**Hand-over note: visit to the national postal service, depot branch**

They want a six-axis industrial robot arm on a pedestal, with a fork that moves totes between shelves on both sides of an aisle. Staff now lift these by hand, and injuries are rising. The tender is a framework for 600 arms a year, and every bid is scored against the figures below.

**Work**
- Payload 150 kg at 3.20 m reach (to the wrist centre), since some depots will fit other tools later. Load moments at the wrist: 1,135 N m on axes 4 and 5, 570 N m on axis 6.
- Speeds, axes 1 to 6: 100, 90, 90, 170, 120 and 190°/s. The base must swing at least 300°.
- Totes are 600 × 400 mm, 370 mm wide under the rim, and weigh 400 N full. Rims stand 1.0 to 2.5 m above the floor. Shelf guides centre each tote to 1 mm. The fork must enter without touching its sides.
- Two shifts, six days a week.

**Site**
- Concrete C25/30, 300 mm thick. The anchored foot must stay within 1.1 × 1.1 m.
- At most 2,000 kg complete, for their lift truck.
- 5 to 40 °C, dusty, hosed down after spills: IP67.
- Drives and controls stand in a cabinet from another lot, 400 V three-phase.

**Rules**
- Tool flange to ISO 9409-1-160-11-M12. Safety to ISO 10218-1.
- The arm must not drop when power fails, and staff must be able to free a trapped colleague without power.

**Money and works**
- Price decides 60% of the score. We need a works cost of €45,000 or less for arm, pedestal and fork.
- We are an iron foundry with a machine shop. We have no gear grinder, and our lathe takes nothing longer than 1 m.

## Design

## What 150 kg at full stretch asks

The flange can lie 1,280 + 1,605 + 200 = 3,085 mm from the shoulder axis. The payload alone then turns the shoulder with 1,470 N × 3.08 m = 4.5 kN m. The arm's own weight adds an estimated 8 kN m. A 6.6 kW motor of 42 N m behind a 193:1 reducer holds 42 × 193 × 0.85 = 6.9 kN m. So the arm's weight must be carried by something other than the motor.

| Choice | Taken | Alternative | Why it loses |
|---|---|---|---|
| Arm's weight | spring balancer | counterweight 0.6 m behind the shoulder | 8.6 kN m needs 1,460 kg, which breaks the 2,000 kg limit |
| Elbow drive | motor at the elbow | motor at the shoulder, with a parallel rod | saves 373 N × 1.28 m = 480 N m, 7% of drive 2, for a long rod and more joints |
| Axes 4 and 5 | our own spur gears | two more bought reducers | less play, but two more costly purchases in a tender that price decides |

## A spring that pulls harder as the arm leans

The balancer pivots behind the base axis and pulls on a crank 215 mm from the shoulder. With the arm upright, pivot, crank pin and shoulder lie in line, so it gives no moment. At 85° of lean its rod is out by 230 mm. Three nested springs raise the pull from 22 to 41 kN, and at a lever of 210 mm that gives 8.6 kN m. Three springs fit into a 300 mm bore. The middle one is coiled left-handed, so that neighbouring coils cannot catch.

## Six joints: need against supply

| Axis | Holding need, N m | Rated / peak, N m | Motor speed / limit, rpm |
|---|---|---|---|
| 1 | none | 4,900 / 11,000 | 2,850 / 3,000 |
| 2 | 5,300; 6,150 with the full wrist moment | 6,890 / 15,200 | 2,895 / 3,000 |
| 3 | 4,830; 5,670 with the full wrist moment | 4,900 / 12,250 | 2,895 / 3,000 |
| 4 | 1,135 | 1,160 / 2,200 | 2,013 / 2,100 |
| 5 | 1,135 | 1,240 / 1,800 | 1,552 / 2,100 |
| 6 | 570 | 570 / 1,400 | 4,465 / 4,500 |

The needs of axes 2 and 3 are estimates. Axes 1, 2, 3 and 6 use bought cycloidal reducers, whose angular-contact main bearings also carry the links. Axes 1 to 3 use one type of motor, and axes 4 and 5 another.

## Gears without a grinder

Axis 4 has two spur stages (71:1) and axis 5 has three (78:1). The teeth are hobbed, then case-hardened, and can't be corrected afterwards. So each mesh gets 0.16 mm of backlash, or 0.18 at module 4, to take up the distortion. At axis 4 this gives 0.16/132.5 rad in the last stage and a fifth of that from the first: 5 minutes of arc. At axis 5 it is 9 minutes.

The axis 4 wheel sits on a taper of the hollow forearm tube, which leaves the middle free for cables. Ten M12 screws of class 12.9 hold the axis 5 wheel: 10 × 65 kN × 0.1 × 37 mm = 2,400 N m by friction on an oily face, against a peak of 1,800.

## Hollow iron links

We cast iron, and the mass limit allows it, so the links are ductile iron boxes. Half way up, the lower arm is 320 × 182 mm with 10 mm walls. The walls thicken toward the shoulder mouth and the elbow scoop, which open the box. These ends are its weakest places: an estimated stress swing of 130 MPa, against about 145 that the cast skin endures. A break there drops the arm, and the trade asks a margin of 1.5, not 1.1: both ends need thicker walls, worked out for 145 / 1.5 = 97 MPa and fatigue-tested, and drive 2 must be summed again with their weight.

The forearm would be 1,341 mm long in one piece, too long for the lathe. It parts at a flange into a tube of 946 and an extension of 400, located by a 160 mm spigot.

The 600 mm pedestal puts the shoulder at 1,380, so the forearm can lie level at the top shelf. Its column is 540 mm square with 15 mm walls. An emergency stop tips it with an estimated 49 kN m, which is 9 MPa in the column, or 13 if it tips over a corner. Twelve M20 anchors near its edge hold a 900 × 940 floor plate, and the outermost then see about 17 kN each.

## A fork that lifts by the rim

The tines stand 376 apart. That leaves 3 mm beside each side of the tote and 12 mm under each rim. A wider gap would ease entry but lose rim. Each tine is an 80 × 40 × 6 aluminium channel. Half a full tote, 200 N at most 0.5 m from the tine's screws, bends it with 5 MPa. A pin near each tip keeps the tote from sliding off.

## Materials and processes at 600 a year

| Pieces | Material | Process | What it asks of the shape |
|---|---|---|---|
| Links, base, balancer castings | ductile iron | sand casting, milling or turning | draft, core openings, 3 mm of stock (5 on the lower arm) |
| Gear and cable covers | aluminium A356 | sand casting, milling | flat joint faces |
| Gears, pinion shafts | 16MnCr5 | turning, hobbing, hardening; seats ground | backlash |
| Pedestal, balancer lid | S235 | thermal cutting; pedestal welded | flat pieces |
| Pins, rod, tool disc | 42CrMo4 | turning | round shapes |
| Rings, spacers, preload nut | C45 | turning | round shapes |
| Springs | spring steel | coiling, shot-peening | ground ends |
| Panels, hatch | DC01 | laser cutting | no bends |
| Fork | aluminium 6061-T6 | sawn channel and bar, laser-cut adapter | stock sections |

Bought: motors with brake and resolver, reducers, bearings, seals, dampers, connectors, cable clamps, the code reader and the rescue pack. Whether our foundry and machine shop have the hours for 600 sets a year is still to be worked out.

## Cables, oil and water

The harness rises through the 138 mm bore of reducer 1, inside an acetal sleeve, and takes the twist over a free metre. It climbs inside the lower arm, loops round the elbow and runs through the forearm tube. Motors seat on O-rings and have FKM shaft seals against the gear oil. The base's panels close on gaskets.

All six motors have spring-applied brakes. Six buttons in the base, fed with 24 V, release them one at a time. The buttons lie sunk in a guard, so that only a finger reaches them.

In a power failure the cabinet's 24 V are gone, and the buttons alone would free nobody. So each arm comes with a rescue pack: a rechargeable battery of 24 V and 2 Ah in a sealed case, which hangs on its charger outside the arm's reach. With the cabinet's main switch off, the pack's plug takes the place of the power plug and feeds only the buttons. A brake draws 1 A at most, so the pack can hold one open for 2 Ah / 1 A = 2 hours. A card on the pack gives these steps, and warns that a link may sink when its brake is lifted.

## Building and servicing it

The pedestal is welded, machined and anchored. Base, reducer 1, frame, reducer 2, motors and lower arm follow. The upper arm is built on a bench and screwed on. The harness goes in before the wrist closes the tube, and the balancer is pinned on after that. Panels, covers and fork come last.

Four threads in the balancer's lid hold a jack that takes the spring load off the pins. Split clamps let the harness be changed once the wrist is off.

## Check against the brief

| Target | Verdict |
|---|---|
| 150 kg | to be tested; by estimate axis 3 needs 4,830 of 4,900 N m |
| Wrist moments | axes 4 to 6: not shown. Their ratings leave 2% to spare at axis 4 and nothing at axis 6, but rest on estimated gear efficiencies, and the wrist's own weight has to be added to the need. Both have to be measured, and a drive that falls short needs a stronger motor. The stretched elbow is to be checked: its 5,670 N m exceed reducer 3's 4,900, but that rating is for the mean over a cycle. Out with the full load and back without it (5,670 − 1,470 × 1.605 − 1,135 = 2,180 N m), stretched all the way, the mean is ((5,670^(10/3) + 2,180^(10/3)) / 2)^(3/10) = 4,660 N m. Each heavy tool's cycle must be summed like this, with its accelerations |
| Reach 3.20 m | met: 320 + 1,280 × sin 85° + 1,605 = 3,200 mm |
| Speeds | met by the motors' speed limits; with full load to be tested |
| Swing 300° | met: 340° |
| Rims at 1.0 to 2.5 m | met: the level fork reaches 0.9 and 2.8 m |
| 400 N tote | met: 5 MPa in the tines, of about 95 that the alloy endures |
| Entry without touching | to be tested: of 3 mm a side, the guides take 1 and axis 4's play up to 1.6 at the tips. The last 0.4 must hold axis 1's play, the path error and the totes' tolerance: these have to be summed, and the tines set wider if they don't fit |
| Two shifts | missed by the lower arm: its ends endure 145 / 130 = 1.1 times their stress swing, not 1.5, and their thicker walls have to be worked out. The rest is to be tested |
| Slab, foot within 1.1 m | met: anchors 205 deep, with about 17 kN on the outermost of some 50 that each may take; plate 900 × 940 mm |
| 2,000 kg | met: 1,739 kg, partly estimated, which leaves 261 for the thicker iron |
| IP67, 5 to 40 °C | to be tested |
| 400 V | met: all six motors are wound for it |
| Tool flange | met: eleven M12 threads on a 160 mm circle, centring bore 100 H7, pin hole 12 H7 |
| No drop | brakes on all axes; holding to be tested |
| Release without power | to be tested: the rescue pack feeds the buttons, and its 2 Ah hold a brake of 1 A open for 2 hours |
| ISO 10218-1 | missed at the end stops: the dampers of axes 2 and 3 bear the loaded arm and the drive's peak, not a hit at full speed. The payload alone brings 150 × 3.08² × 1.57² / 2 = 1,750 J, a damper takes some 500, and a longer one would let the balancer's piston run into its guide. The standard lets these two axes be limited without a mechanical stop: cabinet and measurement board must watch their angle and speed to a safety rating, and brake the arm before it meets the dampers. The stopping distances and the board's safety rating have to be worked out. Axis 1's pin must take a hit at full load and speed, without a damper: 150 × 3.4² × 1.745² / 2 = 2,640 J from the payload alone. Pin and lug have to be worked out for that, and get a damper if they can't bear it; that and the rest are to be tested |
| €45,000 | not costed, which must be done before we bid; served by our own hobbed gears, iron castings and shared motors |

Trade-offs that leave work open:
- The harness bends more tightly than is usual at the elbow and in the base, so it is a wearing part. Its bending life must be tested, to set when it is changed.
- The inner spring works near its endurance over the full stroke and needs a rig test. If it breaks there, its wire and coils must change.
- The fork's adapter can meet the wrist just before axis 5 ends its range. With the fork on, the controller must stop the axis short of that, at an angle yet to be worked out.
- The first castings should be X-rayed at the balancer's trunnions, beside motor 2's seat and half way up the lower arm.

Still open, and not yet in the model that follows: lower arm walls, the rescue pack, and safe limits for axes 2 and 3. No arm is released without them.

design.py (build123d, millimetres) builds the pieces and their assembly, and ends with product, the parts list, where each made piece names the folder of its shop programs. Its other words: bodies: what moves as one, the first standing still; joins: how the copies of a body hold; joints: a tree, each at 0 in the pose drawn; loops: pins that close a linkage; couples: gears, screws, belts and cables; springs: their two ends; order: each copy with the way it comes from, and how far; show: about six seconds of the product at work; stands: false if it is held, hung or bolted down; mounted: what a wall, door or bench holds; carries: the load of its use; yearly: how many are made in a year; spec: the ratings, loads, sizes and flows of such a product; drives: what moves each axis; tools: tool points with their payload; harnesses: wires and cables with their ends, holds and runs, cut to length. Part 1 of 5:

FILE: design.py
"""Six-axis industrial arm, 150 kg at 3.20 m, on its pedestal, with a tote fork.

Each link is drawn in its own frame: x forward, y to the robot's left, z up when all axes stand at zero.
A casting is drawn as poured, with its stock; its list of cuts makes the piece of it.
"""

import math
from bisect import bisect
from functools import cache
from itertools import accumulate, count
from typing import NamedTuple

from build123d import *


# ---------------------------------------------------------------- words that the sizes are given in

PITCH = {3: 0.5, 4: 0.7, 5: 0.8, 6: 1, 8: 1.25, 10: 1.5, 12: 1.75, 16: 2, 20: 2.5, 24: 3}
TAP_DRILL = {3: 2.5, 4: 3.3, 5: 4.2, 6: 5, 8: 6.8, 10: 8.5, 12: 10.2, 16: 14, 24: 21}
CLEARANCE = {3: 3.4, 4: 4.5, 5: 5.5, 6: 6.6, 8: 9, 10: 11, 12: 13.5, 16: 17.5, 20: 22, 24: 28}
CAP_HEAD = {3: (5.5, 2.5), 4: (7, 3), 5: (8.5, 4), 6: (10, 5), 8: (13, 6), 10: (16, 8), 12: (18, 10), 16: (24, 14)}  # ISO 4762: head, key
DRILL_POINT = 0.3  # height of a 118 degree point, in diameters
SQUEEZE = 0.2  # of an O-ring's cord
CENTRE = ((0, 0),)
WAYS = {"+X": ((0, 1, 0), (1, 0, 0)), "-X": ((0, -1, 0), (-1, 0, 0)), "+Y": ((1, 0, 0), (0, 1, 0)),
        "-Y": ((1, 0, 0), (0, -1, 0)), "+Z": ((1, 0, 0), (0, 0, 1)), "-Z": ((1, 0, 0), (0, 0, -1))}


def facing(way, x=0, y=0, z=0):
    """The plane through a point that looks along an axis."""
    return Plane((x, y, z), *WAYS[way])


def polar(r, angle):
    return r * math.cos(math.radians(angle)), r * math.sin(math.radians(angle))


def radial(r, angle, z):
    """The plane on a cylinder about z that looks outward."""
    return Plane((*polar(r, angle), z), (0, 0, 1), (*polar(1, angle), 0))


def circle(d, count, start=0):
    return tuple(polar(d / 2, start + 360 * k / count) for k in range(count))


def clusters(centres, count):
    return tuple((x + u, y + v) for x, y in centres for u, v in circle(16, count, 45))


def corners(w, h):
    return (w / 2, h / 2), (-w / 2, h / 2), (-w / 2, -h / 2), (w / 2, -h / 2)


def pair(apart):
    return (-apart / 2, 0), (apart / 2, 0)


def both_sides(*spots):
    return (*spots, *((x, -y) for x, y in reversed(spots) if y))


class Holes(NamedTuple):
    """Holes into a face. depth: of the full diameter, or of the thread."""
    face: Plane
    spots: tuple
    d: float
    depth: float
    kind: str = "drill"  # or "tap", "ream"
    through: bool = False
    fine: float = 0  # the pitch, if it isn't the coarse one

    @property
    def pitch(self):
        return (self.fine or PITCH[self.d]) if self.kind == "tap" else 0

    @property
    def drill(self):
        return TAP_DRILL[self.d] if self.kind == "tap" and not self.fine else self.d - self.fine - 0.25 * (self.kind == "ream")

    @property
    def drilled(self):
        return self.depth + 2 * self.pitch * (not self.through)

    def from_behind(self):
        """The same through holes, entered at their other end."""
        return self._replace(face=flipped(self.face.offset(-self.depth)), spots=tuple((x, -y) for x, y in self.spots))

    def cutters(self):
        r, core, point = self.d / 2, self.drill / 2, self.drilled + DRILL_POINT * self.drill
        end = [(r, -self.depth - 1), (0, -self.depth - 1)] if self.through else [(r, -self.depth), (core, -self.depth), (core, -self.drilled), (0, -point)]
        tool = turned([(0, 1), (r, 1), *end])
        return [self.face.location * Pos(*spot) * tool for spot in self.spots]


class Seat(NamedTuple):
    """A round cut that stands on a face. cored: the opening that is there before. lead: the chamfer at the mouth of a bore that fits."""
    face: Plane
    d: float
    height: float
    cored: float = 0
    lead: float = 0
    spots: tuple = CENTRE

    def cutters(self):
        r = self.d / 2
        tool = turned([(0, 0), (r, 0), (r, self.height - self.lead), (r + self.lead, self.height), (0, self.height)])
        return [self.face.location * Pos(*spot) * tool for spot in self.spots]


class Relief(Seat):
    """A step behind a fitting bore, which clears what lies there."""


class Flat(NamedTuple):
    """A rectangular cut that stands on a face, with the corners that a cutter leaves."""
    face: Plane
    w: float
    h: float
    height: float

    def cutters(self):
        return [mound([(x, y, 10) for x, y in corners(self.w - 20, self.h - 20)], [(0, 0), (self.height, 0)], self.face, True)]


class Land(NamedTuple):
    """A cut that stands on a joint face, 2 beyond the band round these circles. rim: the width that is metal, if the middle is hollow."""
    face: Plane
    circles: list
    rim: float = 0

    def cutters(self):
        return [mound(self.circles, [(0, -2), (STOCK + 1, -2)], self.face, True)]


class Groove(NamedTuple):
    """An O-ring's groove, whose middle runs along the band round these circles."""
    face: Plane
    circles: list
    cord: float

    @property
    def depth(self):
        return (1 - SQUEEZE) * self.cord

    @property
    def width(self):
        return round(1.3 * self.cord)

    def cutters(self):
        outer, inner = (Face(hull(self.circles, side * self.width / 2)) for side in (-1, 1))
        return [self.face.location * Solid.extrude((outer - inner).face(), (0, 0, -self.depth))]

    def seat(self):
        """The middle plane of the ring that lies in it."""
        return self.face.offset(self.cord / 2 - self.depth)


def round_groove(face, d, cord):
    return Groove(face, [(0, 0, (d + cord) / 2)], cord)


def oil_ports(face, spots, wall):
    """For plugs DIN 908 M12 x 1.5."""
    return Holes(face, spots, 12, wall, "tap", True, 1.5)


class Notches(NamedTuple):
    """Seats for screw heads, open toward the nearest side of the band round these circles."""
    face: Plane
    spots: tuple
    circles: list
    height: float
    d: float = 12

    def angles(self):
        beyond = lambda spot, a: min((spot[0] - x) * polar(1, a)[0] + (spot[1] - y) * polar(1, a)[1] - r for x, y, r in self.circles)
        return [max(range(360), key=lambda a: beyond(spot, a)) for spot in self.spots]

    def cutters(self):
        tool = Solid.extrude(Face(hull([(0, 0, self.d / 2), (20, 0, self.d / 2)])), (0, 0, self.height))
        return [self.face.location * Pos(*spot) * Rot(Z=angle) * tool for spot, angle in zip(self.spots, self.angles())]


class Screws(NamedTuple):
    """Screws across a joint face, which looks toward their heads. grip: from that face to the heads."""
    d: int
    length: int
    face: Plane
    spots: tuple
    grip: float

    def places(self):
        return [self.face.location * Pos(x, y, self.grip) for x, y in self.spots]

    def clear(self, face=None):
        return Holes((face or self.face).offset(self.grip), self.spots, CLEARANCE[self.d], self.grip, through=True)

    def tapped(self, face=None, through=0):
        return Holes(face or self.face, self.spots, self.d, through or math.ceil(self.length - self.grip + 1.6 * PITCH[self.d]), "tap", bool(through))


class Dowels(NamedTuple):
    """Parallel pins, half on each side of a joint face."""
    d: int
    length: int
    face: Plane
    spots: tuple
    spare: float = 2  # of a blind hole, beyond the pin

    def places(self):
        return [self.face.location * Pos(x, y, -self.length / 2) for x, y in self.spots]

    def first(self):
        return self._replace(spots=self.spots[:1])

    def diamond(self, mate=(0, 0)):
        """The last pin alone, turned so that it gives way toward the other fit that locates the piece."""
        spot, toward = (self.face.from_local_coords(p) for p in (self.spots[-1], mate))
        return self._replace(face=Plane(spot, toward - spot, self.face.z_dir), spots=CENTRE)

    def below(self, face=None, through=0):
        return Holes(face or self.face, self.spots, self.d, through or self.length / 2 + self.spare, "ream", bool(through))

    def above(self, face=None, through=0):
        face = face or self.face
        return self._replace(spots=tuple((x, -y) for x, y in self.spots)).below(Plane(face.origin, face.x_dir, -face.z_dir), through)


class Motor(NamedTuple):
    """A flange servo: its face on z = 0, its shaft toward +z. A screw through the pinion draws its keyed shank into a taper in the shaft."""
    name: str
    kg: float
    side: int
    across_corners: int
    flange: int
    length: int
    pilot: int
    screw_circle: int
    screw: tuple
    shaft: int
    shank: int  # at the taper's mouth
    draw_screw: int
    key: tuple  # DIN 6885: wide, high, long
    o_ring: tuple  # in a groove of the flange
    seal: tuple  # DIN 3760, in the pilot: outside, wide
    power: tuple  # plug, the mouth of its socket, and the socket's size
    signal: tuple

    def screws(self, seat):
        return Screws(*self.screw, seat, circle(self.screw_circle, 4, 45), self.flange)

    def taper(self, depth):
        """Radius and z, so far inside the shaft's mouth."""
        return (self.shank - SHANK_TAPER * depth) / 2, SHAFT_END - depth


class Reducer(NamedTuple):
    """A cycloidal reducer: its case seats on z = 0, and its carrier's face lies at z = out."""
    name: str
    kg: float
    ratio: int
    flange_d: int
    body_d: int
    carrier_d: int
    back: int
    top: int
    out: int
    pilot: int
    case_screws: tuple  # size, length, places, grip
    out_screws: tuple
    dowel: tuple  # size, length, places

    @property
    def o_ring(self):
        """In a groove of the case's spigot."""
        return self.body_d - 5, 3

    def case_on(self, seat):
        return Screws(*self.case_screws[:2], seat, *self.case_screws[2:])

    def link_on(self, face):
        return Screws(*self.out_screws[:2], face, *self.out_screws[2:])

    def dowel_on(self, face):
        return Dowels(*self.dowel[:2], face, self.dowel[2])


class Gear(NamedTuple):
    """Spur teeth from z0 to z1, measured from the joint face of their gear case."""
    module: float
    teeth: int
    shift: float
    z0: int
    z1: int

    @property
    def tip(self):
        return self.module * (self.teeth / 2 + 1 + self.shift)

    @property
    def thinned(self):
        return BACKLASH[self.module] / 2

    def centres(self, mate):
        return self.module * (self.teeth + mate.teeth) / 2


# ---------------------------------------------------------------- axes

PEDESTAL_H = 600
SHOULDER_OUT, SHOULDER_UP = 320, 780
LOWER_ARM, ELBOW_OFFSET, FOREARM, WRIST = 1280, 200, 1592.5, 200
POSE = {1: -82, 2: 10.5, 3: 66, 4: -25, 5: -77, 6: 4}
RANGE = {1: (-170, 170), 2: (-65, 85), 3: (-180, 70), 4: (-300, 300), 5: (-130, 130), 6: (-360, 360)}
SPEED = {1: 100, 2: 90, 3: 90, 4: 170, 5: 120, 6: 190}

STOCK = 3  # on milled and turned faces of castings
LONG_STOCK = 5  # on those of the lower arm, which warps more
TOOLING_D = 5.5  # holes for the M5 screws that hold a casting on the mill's plate
PLAY = 0.04  # off a spigot's diameter
CLOSE_PLAY, WIDE_PLAY = 0.02, 0.16  # off a ground shank, and off a large spigot in a casting
PRESS, LIGHT_PRESS, HEAVY_PRESS = 0.03, 0.01, 0.09  # interference on the diameter: bearing rings against a shoulder (m6 or N7, k5), and plain rings
PILOT_H = 5
END_PLAY = 0.3  # of bearings that float
SPOT_FACE = 20, 1  # under an oil plug: across, deep

# The controller ends each range, and the brakes stop an overrun. So many degrees further, axes 2, 3 and 5 meet a damper, and axis 1 its pin.
OVERTRAVEL = 2
# Axes 2 and 3: the loaded arm rests on one with 10 MPa, and the drive's peak presses it to half its height with 28 MPa.
DAMPER, DAMPER_PLATE, DAMPER_SPOTS = (40, 64, 28), 3, both_sides((0, 18))  # along the axis, across it, high
HORN = 64  # the side of the square cast horns that meet them
WRIST_DAMPER, DAMPER_STUD = (40, 15), (8, 20)  # across, long
# Each axis stands at zero when a gauge pin passes through a reamed hole of one link into one of the next.
GAUGE_D, WRIST_GAUGE_D, GAUGE_LUG = 10, 6, 36


def damper_seat(on, r, angle, way, ahead_by):
    """The face under a damper, so far ahead of a body that turns that way on a circle of the plane, and touches at that angle."""
    ahead = Vector(polar(way, angle + 90))
    return Plane(on.from_local_coords(Vector(polar(r, angle)) + ahead * ahead_by), on.z_dir, -(on.x_dir * ahead.X + on.y_dir * ahead.Y))


def damper_screws(seats):
    return [Screws(6, 16, seat, DAMPER_SPOTS, DAMPER_PLATE) for seat in seats]


def gauge_hole(face, d, through=0):
    return Holes(face, CENTRE, d, through or 1.5 * d, "ream", bool(through))


# ---------------------------------------------------------------- bought drives

LARGE = Motor("AC servo motor 6.6 kW 400 V 19 A, 42 Nm (110 peak), 1500 rpm (3000 at most), with FKM shaft seal, 24 V spring brake, resolver and thermistor", 38, 180, 232, 18, 370, 130, 200, (10, 40), 40, 24, 8, (5, 5, 14), (140, 3), (55, 7),
              ("M23 8", facing("+Y", 0, 112, -215), 30), ("M17 12", facing("+Y", 0, 112, -265), 23))
MEDIUM = Motor("AC servo motor 3 kW 400 V 6 A, 17 Nm (45 peak), 1700 rpm (2100 at most), with FKM shaft seal, 24 V spring brake, resolver and thermistor", 12, 130, 164, 14, 195, 95, 145, (8, 30), 28, 20, 6, (4, 4, 14), (102, 3), (40, 7),
               ("M17 7", facing("-Z", 25, 14, -205), 23), ("M12 12", facing("-Z", 25, -14, -205), 17))
SMALL = Motor("AC servo motor 1.5 kW 400 V 3.5 A, 4.8 Nm (14 peak), 3000 rpm (4500 at most), with FKM shaft seal, 24 V spring brake, resolver and thermistor", 6, 100, 132, 15, 170, 70, 115, (8, 25), 20, 14, 5, (3, 3, 14), (80, 3), (30, 7),
              ("Mini-Fit 2x4", facing("+Y", 0, 58, -76), 20), ("Micro-Fit 2x5", facing("+Y", 0, 58, -95), 16))
# The large motor's air gap is 103 across and 160 long, so that its 42 N m ask 16 kPa, which a shut motor gives without end.
STATOR_BORE, WINDING_HEAD = 0.58, 0.06  # of a motor's side, and of its length

REDUCER = {
    1: Reducer("hollow cycloidal reducer 171:1, 4900 Nm, bore 138, sealed at both ends, with angular-contact main bearings", 140, 171, 570, 490, 430, 30, 90, 120, 160,
               (12, 55, circle(535, 20, 9), 30), (16, 60, circle(190, 16, 11.25), 30), (16, 32, ((-150, 0),))),
    2: Reducer("cycloidal reducer 193:1, 7000 Nm, with angular-contact main bearings", 100, 193, 395, 335, 290, 80, 77, 85, 50,
               (12, 60, circle(365, 24, 7.5), 35), (16, 50, circle(230, 18), 28), (12, 24, ((0, 75),))),
    3: Reducer("cycloidal reducer 193:1, 4900 Nm, with angular-contact main bearings", 55, 193, 325, 280, 250, 60, 63, 70, 50,
               (12, 70, circle(302, 20, 9), 45), (12, 50, circle(216, 24) + circle(166, 12, 15), 30), (12, 24, ((0, 55),))),
    6: Reducer("compact cycloidal reducer 141:1, 570 Nm, with motor flange and angular-contact main bearings", 9, 141, 170, 136, 108, 25, 44, 50, 40,
               (8, 35, circle(153, 12, 15), 20), (8, 20, circle(80, 12, 15), 8), (6, 16, ((0, 28),))),
}
SPIGOT_H = 12  # of each reducer's case
HOLLOW = 138  # through reducer 1
# Reducer 1 is filled from above, through the frame's floor, until oil shows at the level plug: 21 over the upper main bearing, and 7 up the input gear.
# It drains from a sump under the lower main bearing, by a pipe through the far side of the base. Heights are from its seat.
FILLER_AT, OIL_LEVEL_Z, DRAIN_Z, DRAIN_ANGLE = polar(206, 70), 108, -50, 90
SUMP = (40, 70, 34)  # radial, wide, deep
PIPE_D, PIPE_BORE, PIPE_PITCH, PIPE_THREAD, DRAIN_LENGTH = 16.7, 12, 25.4 / 19, 10, 130  # R3/8, EN 10226
MOTOR_FLANGE_6 = 18  # the wall behind reducer 6 that carries its motor

# Bores and journals are ground true to the hardened teeth. Bearings and motors sit in bored seats at fixed centres, so no mesh is set by hand.
# A mesh closes at 0.17 (module 4: 0.19) of centre error. Runout takes 0.1 at most, gears 15 K warmer than their case 0.025, and the seats 0.03.
# The play is 5 minutes of arc at axis 4, and 9 at axis 5, which the fork's weight keeps on one flank.
BACKLASH = {1.5: 0.16, 2.5: 0.16, 4: 0.18}  # in a mesh of that module; half comes off each gear
PRESSURE_ANGLE, SHIFT = 25, 0.15
MOTOR_PINION = Gear(1.5, 13, SHIFT, 3, 31)
MOTOR_SET_BACK = 28  # from a gear case's joint face to its motor's face
# 71:1 and 78:1. At the wrist's 1135 N m the flanks bear 1120 MPa at most, and 1370 with a load factor of 1.5; they endure 1500.
WHEEL_4A, PINION_4, WHEEL_4 = Gear(1.5, 122, -SHIFT, 5, 25), Gear(2.5, 14, SHIFT, 25, 65), Gear(2.5, 106, -SHIFT, 27, 63)
WHEEL_5A, PINION_5A = Gear(1.5, 82, -SHIFT, 12, 30), Gear(2.5, 17, SHIFT, 30, 61)
WHEEL_5B, PINION_5B, WHEEL_5 = Gear(2.5, 61, -SHIFT, 42, 60), Gear(4, 14, SHIFT, 1, 42), Gear(4, 48, -SHIFT, 2, 40)
SPAN_4, SPAN_5 = 68, 62  # between the outer rings of a shaft's bearings
WHEEL_FITS = {"4": (30, 0.05), "5A": (30, 0.05), "5B": (40, 0.07)}  # bore, interference: each shrink fit holds three times its torque without the key
# Drawn up by its screw, each taper holds twice its motor's peak or more by friction (220, 97 and 46 N m); the key lies deep in it, clear of the bending.
# At the peaks of axes 4 and 5 the pinion bends with 110 MPa at the taper's mouth and 170 in its neck: 260 at most with their notches, and it endures 450.
SHAFT_END, SHANK_TAPER, SHANK_DEPTH, SHANK_KEY_AT, TAPER_DEPTH = 20, 1 / 10, 34, 25, 36
DRAW_LENGTH, DRAW_THREAD = {1: 80, 2: 100, 3: 200, 4: 90, 5: 90, 6: 65}, 15  # of each pinion's screw, and how much of it is in the shaft

# bore, outside, width
SHAFT_BEARING = (25, 52, 15)  # NJ 205 C3: seat and journal take 0.016 of its 0.035 to 0.06 of clearance
TAPER_BEARING = (100, 140, 25)  # 32920
FRONT_BEARING = (130, 180, 32)  # 32926
EYE_BEARING = (40, 90, 23)  # 21308
PIVOT_BEARING, PIVOT_BALL = (50, 75, 28), 35  # GE 50 UK-2RS, and the width of its inner ring
PIVOT_SPACER_H = 7.5  # between that ring and the balancer
ROD_BUSH, ROD_WIPER = (55, 60, 40), (55, 65, 7)
FRONT_SEAL, REAR_SEAL, EYE_SEAL, TILT_SEAL = (150, 180, 15), (85, 110, 12), (50, 68, 8), (100, 126, 4)
EYE_O_RING, PORT_O_RING, HUB_O_RING, FLANGE_O_RING = (85, 3), (60, 3), (90, 2.5), (167, 2.5)  # bore, cord

# ---------------------------------------------------------------- pedestal

FLOOR_PLATE = (900, 940, 25)
TOP_PLATE, FOOT_SEAT = (720, 760, 40), 1  # the seats of the feet are milled that deep
FLOOR_CORNER, TOP_CORNER = 10, 15
TOP_OPENING = 400
COLUMN, WALL_T = 540, 15
WALL_H = PEDESTAL_H + FOOT_SEAT - FLOOR_PLATE[2] - TOP_PLATE[2]
GUSSET_FOOT, GUSSET_TOP = 100, 75  # how far each wall runs past its corner
ANCHORS = Holes(facing("+Z", z=FLOOR_PLATE[2]), both_sides((398, 0), (398, 230), (230, 420), (0, 420), (-230, 420), (-398, 230), (-398, 0)), CLEARANCE[20], FLOOR_PLATE[2], through=True)
# An emergency stop tips the floor plate with 49 kN m, which pulls 17 kN on the outer anchors; bonded 205 deep in C25/30, each may take some 50.
ANCHOR_H, ANCHOR_DEPTH = 95, 205  # above the floor, and in it; the bonded end belongs to the foundation, so each rod is drawn from the floor up
ANCHOR_LENGTH = ANCHOR_H + ANCHOR_DEPTH
FLOOR_TOOLING = Holes(ANCHORS.face, corners(440, 440), 9, FLOOR_PLATE[2], through=True)  # inside the column, which they also drain
LIFTING_EYES = Holes(ANCHORS.face, corners(800, 840), 16, FLOOR_PLATE[2], "tap", True)

# ---------------------------------------------------------------- base: its connector panel looks toward -y

FOOT_H, DECK_Z, DECK_UNDER, SEAT_1_Z, SEAT_1_UNDER = 60, 186, 170, 200, 162
FOOT = [(317, 243, 43), (243, 317, 43), (170, 250, 43), (250, 170, 43)]
FOOT_RIB, FOOT_RIB_ANGLE = [(10, 388, 14), (FOOT_H, 386, 12), (176, 344, 7)], 14  # on each side of a foot: height, reach, thickness
BASE_BOLTS = Screws(24, 100, Plane.XY, circle(800, 4, 37.5) + circle(800, 4, 52.5), FOOT_H + 4)
BASE_PINS = Dowels(20, 50, Plane.XY, (polar(400, 45), polar(400, 225)))  # the second is a diamond pin, which takes up the error of their distance
BASE_DRUM = [(0, 10), (350, 10), (347, 168), (343, 180), (334, DECK_Z), (296, DECK_Z), (288, SEAT_1_Z + STOCK), (0, SEAT_1_Z + STOCK)]
BASE_ROOM = [(0, -10), (341, -10), (338, 162), (330, DECK_UNDER), (292, DECK_UNDER), (284, SEAT_1_UNDER), (242, SEAT_1_UNDER), (242, 260), (0, 260)]
BASE_WALL, PANEL_WALL = 8, 17  # the screws of the panels end blind
PANEL_Y = -627
HOOD = [(PANEL_Y, 277, 56, 206, 209), (-410, 262, 50, 202, 226), (-345, 190, 48, 200, 222), (-270, 180, 46, 180, 190)]  # y, half width, bottom, eaves, crown
SMB_WINDOW, SOCKET_WINDOW, BRAKE_WINDOW = facing("-Y", -165, PANEL_Y, 131), facing("-Y", 98, PANEL_Y, 131), facing("-X", -280, -518, 128)
SMALL_PANEL, WIDE_PANEL, PANEL_RIM, PANEL_T = (180, 136), (308, 136), 22, 3
GASKET_T, GASKET_GAP, SPACER_D = 6, 4, 10  # spacers round the screws stop the squeeze at a third
BOARD = (124, 80, 1.6)
BOARD_POSTS, POST_H = corners(112, 68), 16
BUTTON_D, BUTTONS = 12, tuple((x, 20) for x in range(-45, 46, 18))  # brake release, axes 1 to 6
GUARD, FINGER_HOLE = (132, 25, 10), 15  # the buttons lie 7 deep in it, so that only a finger lifts a brake
BATTERY_AT, BATTERY_POSTS = (-85, 0), ((-85, -34), (-85, 34))
POWER_AT, SIGNAL_AT = (64, 0), (-20, 0)
POWER_CUTOUT, POWER_SCREWS = (82, 71), corners(110, 65)  # bulkhead housing of size 32 B, EN 175301-801
SIGNAL_CUTOUT, SIGNAL_SCREWS = 26, corners(30, 30)
STANDOFF_D, CLINCH_D = 4.2, 5.4  # holes for self-clinching M3 standoffs and M4 nuts
STOP_PIN_Y, STOP_BOSS_Z, STOP_PIN_D, STOP_PIN_SUNK, STOP_PIN_H = -335, 255, 40, 45, 106
EXTRA_STOPS = Holes(facing("+Z", z=DECK_Z), tuple(polar(315, a) for a in range(-45, 211, 15)), 12, DECK_Z - DECK_UNDER, "tap", True)
BASE_TOOLING = Holes(EXTRA_STOPS.face, tuple(polar(315, a) for a in (-22.5, 67.5, 112.5, 202.5)), 9, DECK_Z - DECK_UNDER, through=True)
SEAT_1 = facing("+Z", z=SEAT_1_Z)
DRAIN_HOLE = Holes(radial(BASE_DRUM[1][0], DRAIN_ANGLE, SEAT_1_Z + DRAIN_Z), CENTRE, 20, 14, through=True)
GAUGE_1_R, GAUGE_1_ANGLE = 321, 231.5
BASE_GAUGE = gauge_hole(facing("+Z", *polar(GAUGE_1_R, GAUGE_1_ANGLE), 250), GAUGE_D)

# ---------------------------------------------------------------- frame: heights from the base's underside

FRAME_Z = SEAT_1_Z + REDUCER[1].out
FRAME_FACE = facing("+Z", z=FRAME_Z)
BOWL = [(FRAME_Z - STOCK, 0, 0, 252), (370, 12, 0, 276), (420, 35, 5, 296), (560, 130, 25, 322)]  # z, middle, radius
BOWL_ROOM = [(342, 4, 7, 245), (370, 12, 6, 260), (420, 35, 12, 280), (562, 131, 32, 306)]
BOWL_RIM = Plane((0, 0, 452), z_dir=(-0.17, -0.14, 1))
UPRIGHT = [(330, 128, 235, -80, 120, 2.5, 45), (420, 124, 362, -72, 165, 3, 45), (520, 122, 448, -36, 160, 4, 45), (650, 120, 502, -14, 128, 5, 45), (980, 120, 520, -12, 102, 5, 45)]
UPRIGHT_ROOM = [(352, 152, 252, -50, 112, 2.6, 45), (420, 148, 345, -46, 146, 3, 45), (520, 136, 433, -23, 144, 4, 45), (660, 130, 492, -2, 112, 5, 45)]
UPRIGHT_WINDOW = facing("+Y", 250, 185, 525)  # its core leaves by this
DRUM_2 = [(0, STOCK), (205, STOCK), (205, -38), (180, -55), (176, -128), (150, -135 - STOCK), (0, -135 - STOCK)]
DRUM_2_ROOM = [(0, 10), (164, 10), (164, -30), (170, -36), (186, -44), (186, -88), (160, -115), (116, -119), (112, -100), (58, -100), (58, -150), (0, -150)]
FLOOR_RING = (226, 290, 92)  # bore, outside, height: it spreads the arm's moment round the carrier's screws
FLOOR_RIB = [(116, 17), (248, 17), (290, FLOOR_RING[2] - 2), (116, FLOOR_RING[2] - 2)]
RIB_T, FLOOR_RIBS = 32, (238, 262)  # angles: they tie the near ear to that ring against the balancer's pull
GUSSETS = [((25, -131), (215, -50), 130), ((25, 127), (205, 132), 170), ((-116, -16), (-225, -10), 165)]  # from, to, height: they tie both sides of the upright, and the far ear, to it
NEAR_EAR = [(335, -150, 50, -231, -170, 2.5, -198), (400, -262, 30, -325, -228, 3, -278), (455, -345, -55, -402, -282, 3.5, -345), (510, -400, -170, -430, -336, 4, -385), (570, -424, -226, -434, -372, 5, -403),
            (718, -429, -269, -434, -375, 6, -404)]
FAR_EAR = [(330, -235, -140, -60, 10, 3, -25), (420, -305, -160, -48, 8, 3, -20), (490, -368, -190, -32, 28, 3.5, -2), (560, -415, -240, -16, 45, 4, 14), (718, -429, -269, -13, 46, 6, 16)]
EAR_ROOMS = [[(362, -150, 10, -250, -210, 2.6, -230), (400, -232, -5, -300, -246, 3, -274), (455, -322, -100, -382, -302, 3.5, -343), (510, -382, -202, -416, -354, 4, -385), (565, -404, -250, -419, -387, 4, -403)],
             [(380, -252, -170, -42, -6, 3, -24), (490, -352, -205, -20, 16, 3, -2), (565, -400, -260, -4, 32, 3, 14)]]
UPRIGHT_HEAD, EAR_HEAD = 200, 80  # radii
EAR_VENTS = [facing("+Y", -280, -348, 495), facing("+Y", -285, 12, 500)]  # their cores leave by these
MOTOR_1_R, MOTOR_1_ANGLE, MOTOR_1_Z = 232, 118, 362
MOTOR_1_SEAT = Plane((*polar(MOTOR_1_R, MOTOR_1_ANGLE), MOTOR_1_Z), (*polar(1, MOTOR_1_ANGLE), 0), (0, 0, 1))
GATE_FACE = facing("+Y", -75, 341, 341)  # the flat where the casting's gate was
PORT_FACE = facing("-Z", *polar(MOTOR_1_R, MOTOR_1_ANGLE), FRAME_Z)
SEAT_2 = facing("-Y", SHOULDER_OUT, -25, SHOULDER_UP)
MOTOR_2_SEAT = facing("+Y", SHOULDER_OUT, 110, SHOULDER_UP)
FRAME_GAUGE_1 = gauge_hole(facing("+Z", *polar(GAUGE_1_R, GAUGE_1_ANGLE - 90), MOTOR_1_Z - 4), GAUGE_D, 34)
PIVOT_X, BALANCER_Y, PIVOT_Z, EAR_FACE = -349, -194, 638, 234
EARS = [facing(way, PIVOT_X, BALANCER_Y + side * EAR_FACE, PIVOT_Z) for way, side in (("-Y", -1), ("+Y", 1))]
EAR_BORE_DEPTH, EAR_BOSS, EAR_CAP_D, EAR_CAP_T = 45, 146, 130, 8  # each cap lies flush in its boss
STOP_LUG = [(292, 292, 337, -25, 25, 3, 0), (316, 289, 339, -28, 28, 3, 0), (345, 262, 337, -31, 31, 2.6, 0), (380, 250, 334, -38, 38, 2.3, 0), (425, 280, 336, -44, 44, 2, 0)]  # meets the stop pin
STOP_HORN = [(-80, -33, 33, 0, 84, 2.4, 0), (-50, -33, 33, 0, 68, 2.5, 0), (0, -33, 33, 0, 46, 2.8, 0), (DAMPER[0] / 2, -32, 32, 0, 28, 3, 0)]  # behind a damper of axis 2
FILLER_HOLE = Holes(facing("-Z", *FILLER_AT, FRAME_Z), CENTRE, 24, BOWL_ROOM[0][0] - FRAME_Z, through=True)  # over the filling plug of reducer 1
OIL_PLUGS_2 = oil_ports(MOTOR_2_SEAT, both_sides((0, 130)), 19)
FRAME_TOOLING = [Holes(facing("-Y", y=-29), clusters(((314, 308), (315, 1000), (400, 988)), 4), TOOLING_D, 63, through=True),
                 *(Holes(facing(way, -320, y, 548), pair(46), TOOLING_D, 74, through=True) for way, y in (("-Y", -434), ("+Y", 46)))]  # in the stops and the ears

# ---------------------------------------------------------------- balancer: z along the rod, from the pivot

BALANCER_R, BALANCER_WALL, BALANCER_REAR, BALANCER_FRONT, SPRING_SEAT = 160, 10, -155, 355, 337
BALANCER_SKIN = [(174, -125), (BALANCER_R, -112), (BALANCER_R, 96), (162, 102), (162, 142), (BALANCER_R, 148), (BALANCER_R, 300), (163, 304), (163, 336), (158, 348), (146, BALANCER_FRONT - 3), (90, BALANCER_FRONT - 1)]
TRUNNION_FACE, TRUNNION_SUNK = 178, 6
LIFTING_THREAD = Holes(facing("-X", -176, 0, 122), CENTRE, 12, 16, "tap")
ROD_D, ROD_THREAD, ROD_PITCH, ROD_STUD, ROD_RELIEF = 55, 25, 1.5, 31, 3
GUIDE_D, GUIDE_END, GUIDE_FLANGE = 96, 160, 14  # the piston stays clear of the guide when axis 2 squeezes its damper
PISTON_BACK, PISTON_SEAT, PISTON_FRONT = -151, -138, -95  # with the arm upright
ROD_HEAD = (72, 14)
# Three nested springs pull with 22 kN when the arm is upright, and with 41 kN (8.6 kN m) when it leans furthest.
# With 150 kg on the flange that leaves drive 2 at most 5300 N m to hold, and 6150 with the largest moment that the wrist allows: 77% and 89% of its rating.
SPRINGS = {"Outer": (25, 290, 6, 745), "Middle": (21, 232, 7.5, 725), "Inner": (17, 182, 9.5, 715)}  # wire, outside, coils, free length
SPRING_STEPS = {name: PISTON_SEAT + 4 * k for k, name in enumerate(SPRINGS)}  # their seats on the piston
LID_R, LID_T, LID_OPENING = BALANCER_SKIN[0][0] + 1, 15, 110
DOME = [(0, 22), (36, 22), (60, 0), (79, 0)]  # inside of the spun caps
DOME_T, DOME_BEND, DOME_SCREW_CIRCLE = 1.5, 8, 146
EYE_R, EYE_W, EYE_NECK, EYE_CORE = 60, 50, 92, 62
CRANK = 215  # from axis 2 to the eye's pin, which is in line with axis 2 and the pivot when the arm is upright
CRANK_ANGLE = math.degrees(math.atan2(PIVOT_Z - SHOULDER_UP, PIVOT_X - SHOULDER_OUT))
EYE_HOME = round(math.hypot(SHOULDER_OUT - PIVOT_X, SHOULDER_UP - PIVOT_Z) - CRANK)


def balancer_at(lean):
    """The balancer's slope, and how far its rod is drawn out, when axis 2 stands at that angle."""
    x, z = polar(CRANK, CRANK_ANGLE - lean)
    x, z = x + SHOULDER_OUT - PIVOT_X, z + SHOULDER_UP - PIVOT_Z
    return math.degrees(math.atan2(z, x)), math.hypot(x, z) - EYE_HOME


SLOPE, STROKE = balancer_at(POSE[2])

# ---------------------------------------------------------------- lower arm: z from axis 2 to axis 3

ARM_PARTING, ARM_HUB_R = -240, 172
ARM_TOP_R, ELBOW_R = 139, 142  # any larger, and the arm wouldn't lie on the gantry's table
ARM = [(z, x0, x1, y0, y1, (6, 4.5), ARM_PARTING) for z, x0, x1, y0, y1 in [
    (-ARM_HUB_R, -ARM_HUB_R, ARM_HUB_R, -385, -150), (70, -168, 215, -385, -150), (220, -110, 240, -383, -165), (340, -90, 236, -380, -180), (620, -108, 212, -377, -195),
    (950, -130, 184, -375, -208), (1150, -142, 164, -375, -213), (LOWER_ARM + ARM_TOP_R, -ARM_TOP_R, ARM_TOP_R, -375, -213)]]
# The walls are 9 to 10 in the middle. They grow toward both ends, where mouth and scoop open the box, and the room runs out into these without a ledge
ARM_ROOM = [(*row, *ARM[0][5:]) for row in [
    (-30, -124, 124, -356, -170), (70, -140, 190, -362, -168), (220, -88, 226, -365, -179), (340, -79, 225, -369, -191), (480, -86, 215, -368, -199), (620, -98, 202, -367, -205),
    (800, -110, 186, -365, -213), (950, -119, 173, -365, -218), (1150, -122, 142, -359, -227), (1260, -114, 114, -359, -229)]]
SHOULDER_FACE = facing("-Y", y=SEAT_2.origin.Y - REDUCER[2].out)
SEAT_3 = facing("-Y", y=-135)  # in the arm housing
ELBOW_FACE = facing("-Y", 0, SEAT_3.origin.Y - REDUCER[3].out, LOWER_ARM)
MOUTH = [(0, 33), (137, 33), (141, 37), (152, 290), (0, 290)]
ELBOW_DISC = [(0, -LONG_STOCK), (ELBOW_R - 2, -LONG_STOCK), (ELBOW_R, 35), (ELBOW_R - 1, 50), (ELBOW_R - 6, 55), (0, 55)]
ELBOW_RECESS = [(0, 35), (124, 35), (128, 39), (129, 60), (136, 120), (139, 195), (0, 195)]
SCOOP = [(-256, 1300), (-298, 1225), (-390, 1175)]  # y, z: the arc by which the outer wall falls to the elbow disc
CRANK_FACE = facing("-Y", polar(CRANK, CRANK_ANGLE)[0], -262, polar(CRANK, CRANK_ANGLE)[1])
CRANK_INNER_Y, CRANK_GAP, CRANK_PIN_LENGTH = -114, 60, 112
CRANK_STEP, CRANK_SEAT = EYE_SEAL[0], CRANK_FACE.offset(-96)  # the pin's shoulder clamps the eye's bearing and a spacer against this boss of the inner lug
HORN_2_R, HORN_2_ANGLE, HORN_3_R, BLOCK_3, BLOCK_DRAFT = 234, -172, 200, (60, DAMPER[1]), 0.02
HORN_2 = facing("+Y", polar(HORN_2_R, HORN_2_ANGLE)[0], -68, polar(HORN_2_R, HORN_2_ANGLE)[1])  # behind the crank; its dampers are on the frame
DAMPERS_2 = [damper_seat(SEAT_2.offset(65), HORN_2_R, HORN_2_ANGLE - lean + way * OVERTRAVEL, way, HORN / 2 + DAMPER[2]) for lean, way in zip(RANGE[2], (1, -1))]
BLOCK_3_FACE = facing("+Y", 0, -166, LOWER_ARM - HORN_3_R)  # under the elbow
DAMPERS_3 = [Plane(BLOCK_3_FACE.from_local_coords((side * BLOCK_3[0] / 2, 0, -DAMPER[0] / 2)), (-side * BLOCK_DRAFT, 1, 0), (side, BLOCK_DRAFT, 0)) for side in (-1, 1)]
HORNS_3 = [Plane(SEAT_3.location * Rot(Z=elbow + way * OVERTRAVEL) * Pos(way * ((BLOCK_3[0] + HORN) / 2 + DAMPER[2]), -HORN_3_R)) for elbow, way in zip(RANGE[3], (-1, 1))]  # on the arm housing
FRAME_GAUGE_2, HOUSING_GAUGE_3 = gauge_hole(facing("+Y", SHOULDER_OUT + HORN_2.origin.X, -4, SHOULDER_UP + HORN_2.origin.Z), GAUGE_D, 20), gauge_hole(facing("+Y", 0, -112, -HORN_3_R), GAUGE_D, 20)
ARM_PADS = [(44, 545, 64, 34), (113, 746, 40, 28), (40, 1055, 124, 72), (75, 258, 124, 30)]  # x, z, wide, high
ARM_PAD_Y, ARM_CLAMP_Y = -385, -350
PAD_THREADS = Holes(facing("-Y", ARM_PADS[2][0], ARM_PAD_Y, ARM_PADS[2][1]), ((-45, -24), (-15, -24), (-15, 0)), 8, 10, "tap")  # for the user's hoses

# ---------------------------------------------------------------- arm housing and forearm: x from axis 3

GEAR_FACE_4 = facing("-X", -135, 0, ELBOW_OFFSET)
SHAFT_4, MOTOR_4 = (-120, -90), (-201, -29.25)  # on that face
GEAR_CASE_4 = [(0, 0, 160), (*MOTOR_4, 98), (*SHAFT_4, 118)]
COVER_4 = [(-STOCK, 0), (40, 3), (74, 10), (93, 34)]  # height, inset
COVER_4_ROOM = [(-STOCK - 1, 19), (68, 20.5), (79, 29), (85, 40)]  # its raw wall stays 5 off the wheels
COVER_4_BOSS, REAR_SEAL_Z = 107, 82
COVER_4_SCREWS = Screws(6, 40, GEAR_FACE_4, (*(polar(150, a) for a in (-50, -10, 30, 70, 110)), (-146, 96), (-240, 50), (-289, -30), (-242, -116), (-181, -179), (-90, -194), (2, -159)), 28)
COVER_4_PINS = Dowels(8, 20, GEAR_FACE_4, (polar(150, 10), (-272, -82)))
BARREL_END = 298
BARREL = [(0, -115), (122, -115), (112, -100), (108, 105), (114, 135), (114, 250), (109, 260), (107, BARREL_END + STOCK), (0, BARREL_END + STOCK)]
BARREL_ROOM = [(0, -145), (67, -145), (67, -111), (63, -111), (63, -98), (68, -90), (68, 110), (96, 150), (96, 232), (83, 242), (83, 253), (87, 253), (87, 310), (0, 310)]
OIL_ROOM = [(0, -92), (84, -92), (94, -80), (92, 146), (0, 146)]
DRUM_3 = [(0, STOCK), (166, STOCK), (166, -42), (152, -56), (148, -95), (130, -150), (123, -205), (0, -205)]
DRUM_3_ROOM = [(0, 10), (137, 10), (137, -64), (135, -93), (117, -148), (111, -174), (103, -182), (40, -182), (40, -230), (0, -230)]
MOTOR_3_SEAT = facing("+Y", y=85)
MOTOR_4_SEAT = Plane(facing("+X", GEAR_FACE_4.origin.X + MOTOR_SET_BACK, -MOTOR_4[0], ELBOW_OFFSET + MOTOR_4[1]).location * Rot(Z=8))  # turned, so that its screws miss the shaft's bearing
OIL_PLUGS_3 = [oil_ports(facing(way, x, -36, z), CENTRE, wall) for way, x, z, wall in (("-X", -152, 0, 23), ("+X", 152, -45, 34))]
OIL_PLUGS_4 = oil_ports(facing("+Z", z=COVER_4[-1][0] - SPOT_FACE[1]), ((-130, 40), (-190, -95)), 14)
BARREL_THREAD = Holes(facing("-Y", 222, -BARREL[4][0], ELBOW_OFFSET), CENTRE, 8, 9, "tap")  # for the user's hoses
BARREL_LIFTING_THREAD = Holes(facing("+Z", -45, 0, ELBOW_OFFSET + 121), CENTRE, 12, 15, "tap")  # in a boss on top of the barrel
HOUSING_TOOLING_X = COVER_4_SCREWS._replace(spots=COVER_4_SCREWS.spots[2:9]).tapped(through=25)  # these run through, outside the sealant
HOUSING_TOOLING_Y = Holes(facing("-Y", y=-10), tuple((x, 77) for x in range(150, 228, 11)), TOOLING_D, 20, through=True)  # in the rib under the barrel

COLLAR_X, WRIST_X, COLLAR_R, COLLAR_T, COLLAR_SPIGOT = 715, 1105, 112, 25, 160
FRONT_BEARING_X, TUBE_REAR, TUBE_WHEEL_BORE, LOCKNUT = 250, -231, 95, (90, 120, 16)  # locknut KMK 18
# A ring nut of its own bears on the rear cone. It is set to 5 kN by the tube's running torque before the gears go in, and a hook spanner still reaches it under the wheel.
NUT_THREAD, NUT_PITCH, NUT_D, NUT_H, NUT_SET_SCREW = 98, 1.5, 112, 18, (6, 6)
CONE_SUNK = 2  # the rear bearing, under the gear case's joint face
# The tube wheel goes on cold. A hydraulic nut drives it 1.2 up its taper with 94 kN, none of which passes the bearings, and the locknut keeps it there.
# The fit then holds 3250 N m, against the drive's peak of 2200, without the key.
TUBE_WHEEL_FIT, TUBE_TAPER = 0.1, 1 / 12
TUBE_SKIN = [(92, 304), (92, 545), (86, 580), (86, 676)]
TUBE_ROOM = [(28, -100), (42, -80), (42, 235), (52, 255), (58, 300), (83, 325), (83, 540), (77, 578), (77, 700)]
EXTENSION_R, EXTENSION_WALL = 84, 9
WRIST_FLANGE_T, WRIST_GRIP, HEAD_WELL = 32, 16, 20  # the wrist's screws lie sunk in this flange
HATCH_FACE, HATCH_T = facing("-X", -94, 0, 434), 3  # on the tube
HATCH, HATCH_RIM = [(0, y, 44) for y in (44, -44)], 18
TUBE_PAD, TUBE_PAD_FACE = (30, 70), facing("-Y", 0, -102, 385)  # wide, long: beside the hatch, for a hose bracket
HATCH_GROOVE = Groove(HATCH_FACE, [(x, y, r - 13) for x, y, r in HATCH], 2.5)
FLANGE_GROOVES = [round_groove(facing(way, z=z), *FLANGE_O_RING) for way, z in (("-Z", COLLAR_X), ("+Z", WRIST_X))]  # in the extension
GAUGE_4_R = 100
HOUSING_GAUGE_4, TUBE_GAUGE = gauge_hole(facing("+X", BARREL_END, GAUGE_4_R, ELBOW_OFFSET), WRIST_GAUGE_D), gauge_hole(facing("+Z", GAUGE_4_R, 0, 324), WRIST_GAUGE_D, 18)
COLLAR_SPOTS = circle(192, 12, 15)

# ---------------------------------------------------------------- wrist: x from axis 5

NECK_X = WRIST_X - FOREARM
WRIST_NECK = [(NECK_X - STOCK, -112, 112, -112, 112, 2, 0), (-450, -109, 109, -110, 110, 2, 0), (-415, -106, 106, -112, 112, 2.3, 0), (-360, -102, 102, -114, 114, 3, 0)]
WRIST_ROOM = [(-420, -88, 88, -84, 84, 2.6, 0), (-330, -102, 102, -90, 87, 4, 0), (-214, -110, 110, -92, 87, 6, 0)]
CHEEK_IN, CHEEK_OUT, THROAT_X, TILT_SIDE = 90, 119, -198, 87
GEAR_FACE_5, CABLE_FACE = facing("-Y", y=-CHEEK_OUT), facing("+Y", y=CHEEK_OUT)
SHAFT_5B, SHAFT_5A, MOTOR_5 = ((-x, 0) for x in accumulate((WHEEL_5.centres(PINION_5B), WHEEL_5B.centres(PINION_5A), WHEEL_5A.centres(MOTOR_PINION))))
MOTOR_5_SEAT = facing("+Y", MOTOR_5[0], MOTOR_SET_BACK - CHEEK_OUT)
MOTOR_5_POCKET, CHEEK_CORE = 168, 120


def teardrop(r, waist, nose, half, corner):
    """The wrist's outline along axis 5: its radius round that axis, its half width at the waist, and the x, half width and corner radius of its blunt end."""
    return [(0, 0, r), (WAIST_X, 0, waist), *((nose + corner, side * (half - corner), corner) for side in (1, -1)), (WAIST_X, 0, waist)]


# The gear cover's crown runs on into the housing's flanks, which are fullest half way between the two covers.
WAIST_X = -130
GEAR_CASE_5 = teardrop(124, 120, -414, 84, 44)
WRIST_GIRTH = (-CHEEK_OUT, teardrop(130, 128, -434, 109, 80))  # heights are from the gear case's joint face
WRIST_HALVES = [[WRIST_GIRTH, (-58, teardrop(127.5, 125, -428, 102, 70)), (STOCK, GEAR_CASE_5)],
                [(-2 * CHEEK_OUT - STOCK, teardrop(112, 111, -436, 106, 100)), (-180, teardrop(124.5, 123, -435, 107.5, 90)), WRIST_GIRTH]]
COVER_5 = [(-STOCK, GEAR_CASE_5), (22, teardrop(121, 116, -411, 80, 43)), (46, teardrop(113, 108, -399, 72, 40)), (66, teardrop(97, 94, -366, 61, 36)), (78, teardrop(79, 74, -320, 50, 34)),
           (84, teardrop(60, 54, -274, 42, 32))]
COVER_5_ROOM = [(-STOCK - 1, teardrop(106, 102, -396, 66, 26)), (16, teardrop(104.5, 98, -393, 62, 26)), (44, teardrop(103.5, 96, -388, 60, 30)), (63, teardrop(89, 86, -354, 53, 30)),
                (72, teardrop(76, 71, -312, 46, 28)), (77, teardrop(58, 52, -272, 38, 26))]
COVER_5_RING = [(50, -1), (62, -5), (59, 3), (54, 3)]  # round axis 5, from the cover's crown
COVER_5_PAD = (facing("+Z", -178, 0, COVER_5[-1][0] + 2), 84)  # the low round pad beside the ring: face, across
COVER_5_SCREWS = Screws(6, 30, GEAR_FACE_5, both_sides((115, 0), (88, 74), (20, 113), (-115, 111), (-212, 99), (-274, 90), (-333, 81), (-380, 74), (-405, 24)), 18)
COVER_5_PINS = Dowels(8, 20, GEAR_FACE_5, ((-45, 113), (-402, -53)))
OIL_PLUGS_5 = oil_ports(facing("+Z", z=76), ((-62, -76), (-32, -76)), 14)
CABLE_CASE = [(0, 0, 112), (-330, 0, 106)]
CABLE_COVER = [(-STOCK, 0), (28, 2), (50, 10), (62, 32)]
CABLE_COVER_ROOM = [(-STOCK - 1, 18.5), (25, 19.5), (45, 22), (56, 36)]
CABLE_COVER_GROOVE = Groove(facing("-Z"), [(x, y, r - 14.5) for x, y, r in CABLE_CASE], 2.5)
CABLE_COVER_SCREWS = Screws(6, 30, CABLE_FACE, both_sides((90, 52), (0, 104), (-165, 101), (-330, 98), (-415, 49)), 18)
TOOL_BOSS_H = 28  # of the bosses that carry the tool socket and the code reader
TOOL_BOSS_Z = CABLE_COVER[-1][0] + TOOL_BOSS_H
TOOL_SOCKETS = Holes(facing("+Z", z=TOOL_BOSS_Z), ((-75, 52),), 16, TOOL_BOSS_Z - CABLE_COVER_ROOM[-1][0], "tap", True, 1.5)  # M16 x 1.5, EN 60423
TOOL_SOCKET_BOSS = 28  # faced for the socket's O-ring
# A code reader on the cable cover looks along the fork at the tote's label. Its lead hangs in a loop under the wrist, outside the circle that the tines sweep.
READER, READER_LENS, READER_BOSS = (56, 40, 40), (22, 4), 14  # long, deep, high; across, long; round each screw

READER_SCREWS = Screws(4, 50, facing("+Z", -65, -12, TOOL_BOSS_Z), pair(44), READER[2])
TILT_REAR, SEAT_6 = -95, facing("+X", 125)
TILT_SKIN = [(67, TILT_REAR - STOCK), (79, TILT_REAR - STOCK), (79, 66), (85, 98), (85, 128), (65, 128), (65, 113), (67, 108)]
TRUNNION_BORE, TRUNNION_SPIGOT, TRUNNION_FLANGE, WHEEL_5_SPIGOT, WHEEL_5_FLOOR = 70, 76, 8, 50, 19
WHEEL_5_SPOTS = circle(74, 12)  # ten screws and two dowels
SHIM = (76.5, 99, 1.3)  # between the tilt body and the hollow trunnion: the thinner it is ground, the more both bearings of axis 5 are preloaded
DAMPERS_5 = [damper_seat(facing("-Y"), 122, way * (RANGE[5][1] + OVERTRAVEL), way, 85 + WRIST_DAMPER[1]) for way in (1, -1)]  # in the throat
# tool flange ISO 9409-1-160-11-M12: 200 h8, 100 H7 with 9 free over the screw heads, and a pin hole of 12 H7
DISC_D, DISC_T, DISC_CENTRING, DISC_RECESS = 200, 18, 100, 17
DISC_THREADS = circle(160, 12, 90)[1:]  # the twelfth place is the dowel's
TOOL_FACE, DISC_FACE = facing("+Z", z=WRIST), facing("+Z", z=SEAT_6.origin.X + REDUCER[6].out)
GAUGE_5_X, GAUGE_6 = 117, polar(93, 45)
CHEEK_GAUGE, TILT_GAUGE_5 = gauge_hole(facing("+Y", GAUGE_5_X, CHEEK_IN + 27), WRIST_GAUGE_D, 27), gauge_hole(facing("+Y", GAUGE_5_X, 85), WRIST_GAUGE_D)
DISC_GAUGE, TILT_GAUGE_6 = gauge_hole(facing("+Z", *GAUGE_6, WRIST), WRIST_GAUGE_D, DISC_T), gauge_hole(facing("+X", 123, *GAUGE_6), WRIST_GAUGE_D, 18)

# ---------------------------------------------------------------- fork: z along axis 6 from the wrist centre, y up

ADAPTER_T, TINE_GAP, TINE_DROP = 20, 376, 40  # a 600 x 400 tote is 370 wide under its rim, which so lies 12 on each tine
ADAPTER_X = TINE_GAP / 2 - 10
# The adapter can meet the wrist just before axis 5 ends; the bare flange runs the whole range.
ADAPTER = [(ADAPTER_X, -10, 10), (0, 0, DISC_D / 2), (-ADAPTER_X, -10, 10), (-ADAPTER_X, -70, 10), (0, 0, DISC_D / 2), (ADAPTER_X, -70, 10)]
TINE, TINE_ROOT, TINE_LENGTH = (80, 40, 6), 140, 990  # channel: high, wide, wall
TINE_TIP = 40  # degrees by which the tip is cut back underneath
TOTE_STOP, TOTE_STOP_AT = (8, 20), (11, 955)  # a pin in the upper flange, which keeps the tote from sliding off
TINE_BLOCK = (30, 80, 100)
TINE_SPOTS, TINE_SCREWS_AT = corners(50, 40), 65

# ---------------------------------------------------------------- cable clamps: the face that each stands on, x across the cable

BUNDLE = {"Arm": 28.5, "Frame": 25.5, "Elbow": 25.5, "Wrist": 19}
CLAMP, CLAMP_SCREW_GAP = (70, 24, 44), 50  # wide, long, high
CLAMPS = {
    "frame arm": ("Arm", Plane((*polar(175, -50), 440), (*polar(1, -140), 0), (0, 0, 1))),
    "frame motors": ("Frame", facing("-X", 112, 60, 590)),
    "housing top": ("Arm", Plane((225, -20, 324), (1, 0, 0), (0, 0, 1))),
    "housing side": ("Elbow", facing("+Y", 235, 116, 160)),
    "housing rear": ("Wrist", Plane((-138, 95, -72), (-0.28, 0, -0.96), (0, 1, 0))),
}
ARM_CLAMPS = [facing("-Y", x, ARM_CLAMP_Y, z) for x, z, *_ in (ARM_PADS[3], ARM_PADS[2])]
ARM_CLAMP, ARM_CLAMP_GAP = (110, 24, 56), 90
BULKHEAD_Y = -400  # shuts the room of boards and sockets off from the open middle of the base
ENTRY_FACE, EARTH_FACE = facing("-Y", 46, BULKHEAD_Y, 118), facing("-Y", 200, BULKHEAD_Y, 100)
ENTRY, ENTRY_CUTOUT = (147, 58, 17), (112, 36)  # the cut-out of a size 24 connector
ENTRY_BORES = {"Arm": (22, BUNDLE["Arm"]), "Frame": (-22, BUNDLE["Frame"])}  # place, across
EARTH_BAR, EARTH_BAR_FACE = (24, 88, 12), facing("-Y", 146, BULKHEAD_Y, SOCKET_WINDOW.origin.Z)
TILT_CLAMP, TILT_BUNDLE = (46, 16, 24), 14
CLAMP_LINK = {"frame": "frame", "housing": "arm housing"}
GLAND_PLATE, GLAND_SPOTS = (148, 8), circle(130, 3, 90)

# ---------------------------------------------------------------- nets that boards and harnesses share

GROUPS = {"Frame": (1, 2), "Arm": (3, 4, 5, 6)}  # the motors that each harness reaches
RESOLVER_PLUGS = {"J1": (1, 2), "J2": (3, 4), "J5": (5, 6)}  # on the measurement board: eight pins for each resolver, then one for each screen
BRAKE_AMPS = {1: 1, 2: 1, 3: 1, 4: 0.6, 5: 0.6, 6: 0.5}
BRAKE_SUPPLY_NETS, LINK_NETS, BATTERY_NETS = ["+24V", "GND", "RELEASE"], ["+24V", "GND", "LINK_A", "LINK_B"], ["VBAT", "GND"]


def resolver_nets(k):
    """Four pairs: excitation, sine, cosine, and the thermistor, which lies in one chain with those of the other motors."""
    return ["EXC_A", "EXC_B", f"SIN{k}_P", f"SIN{k}_N", f"COS{k}_P", f"COS{k}_N", f"PTC{k}", f"PTC{k + 1}" if k < 6 else "GND"]
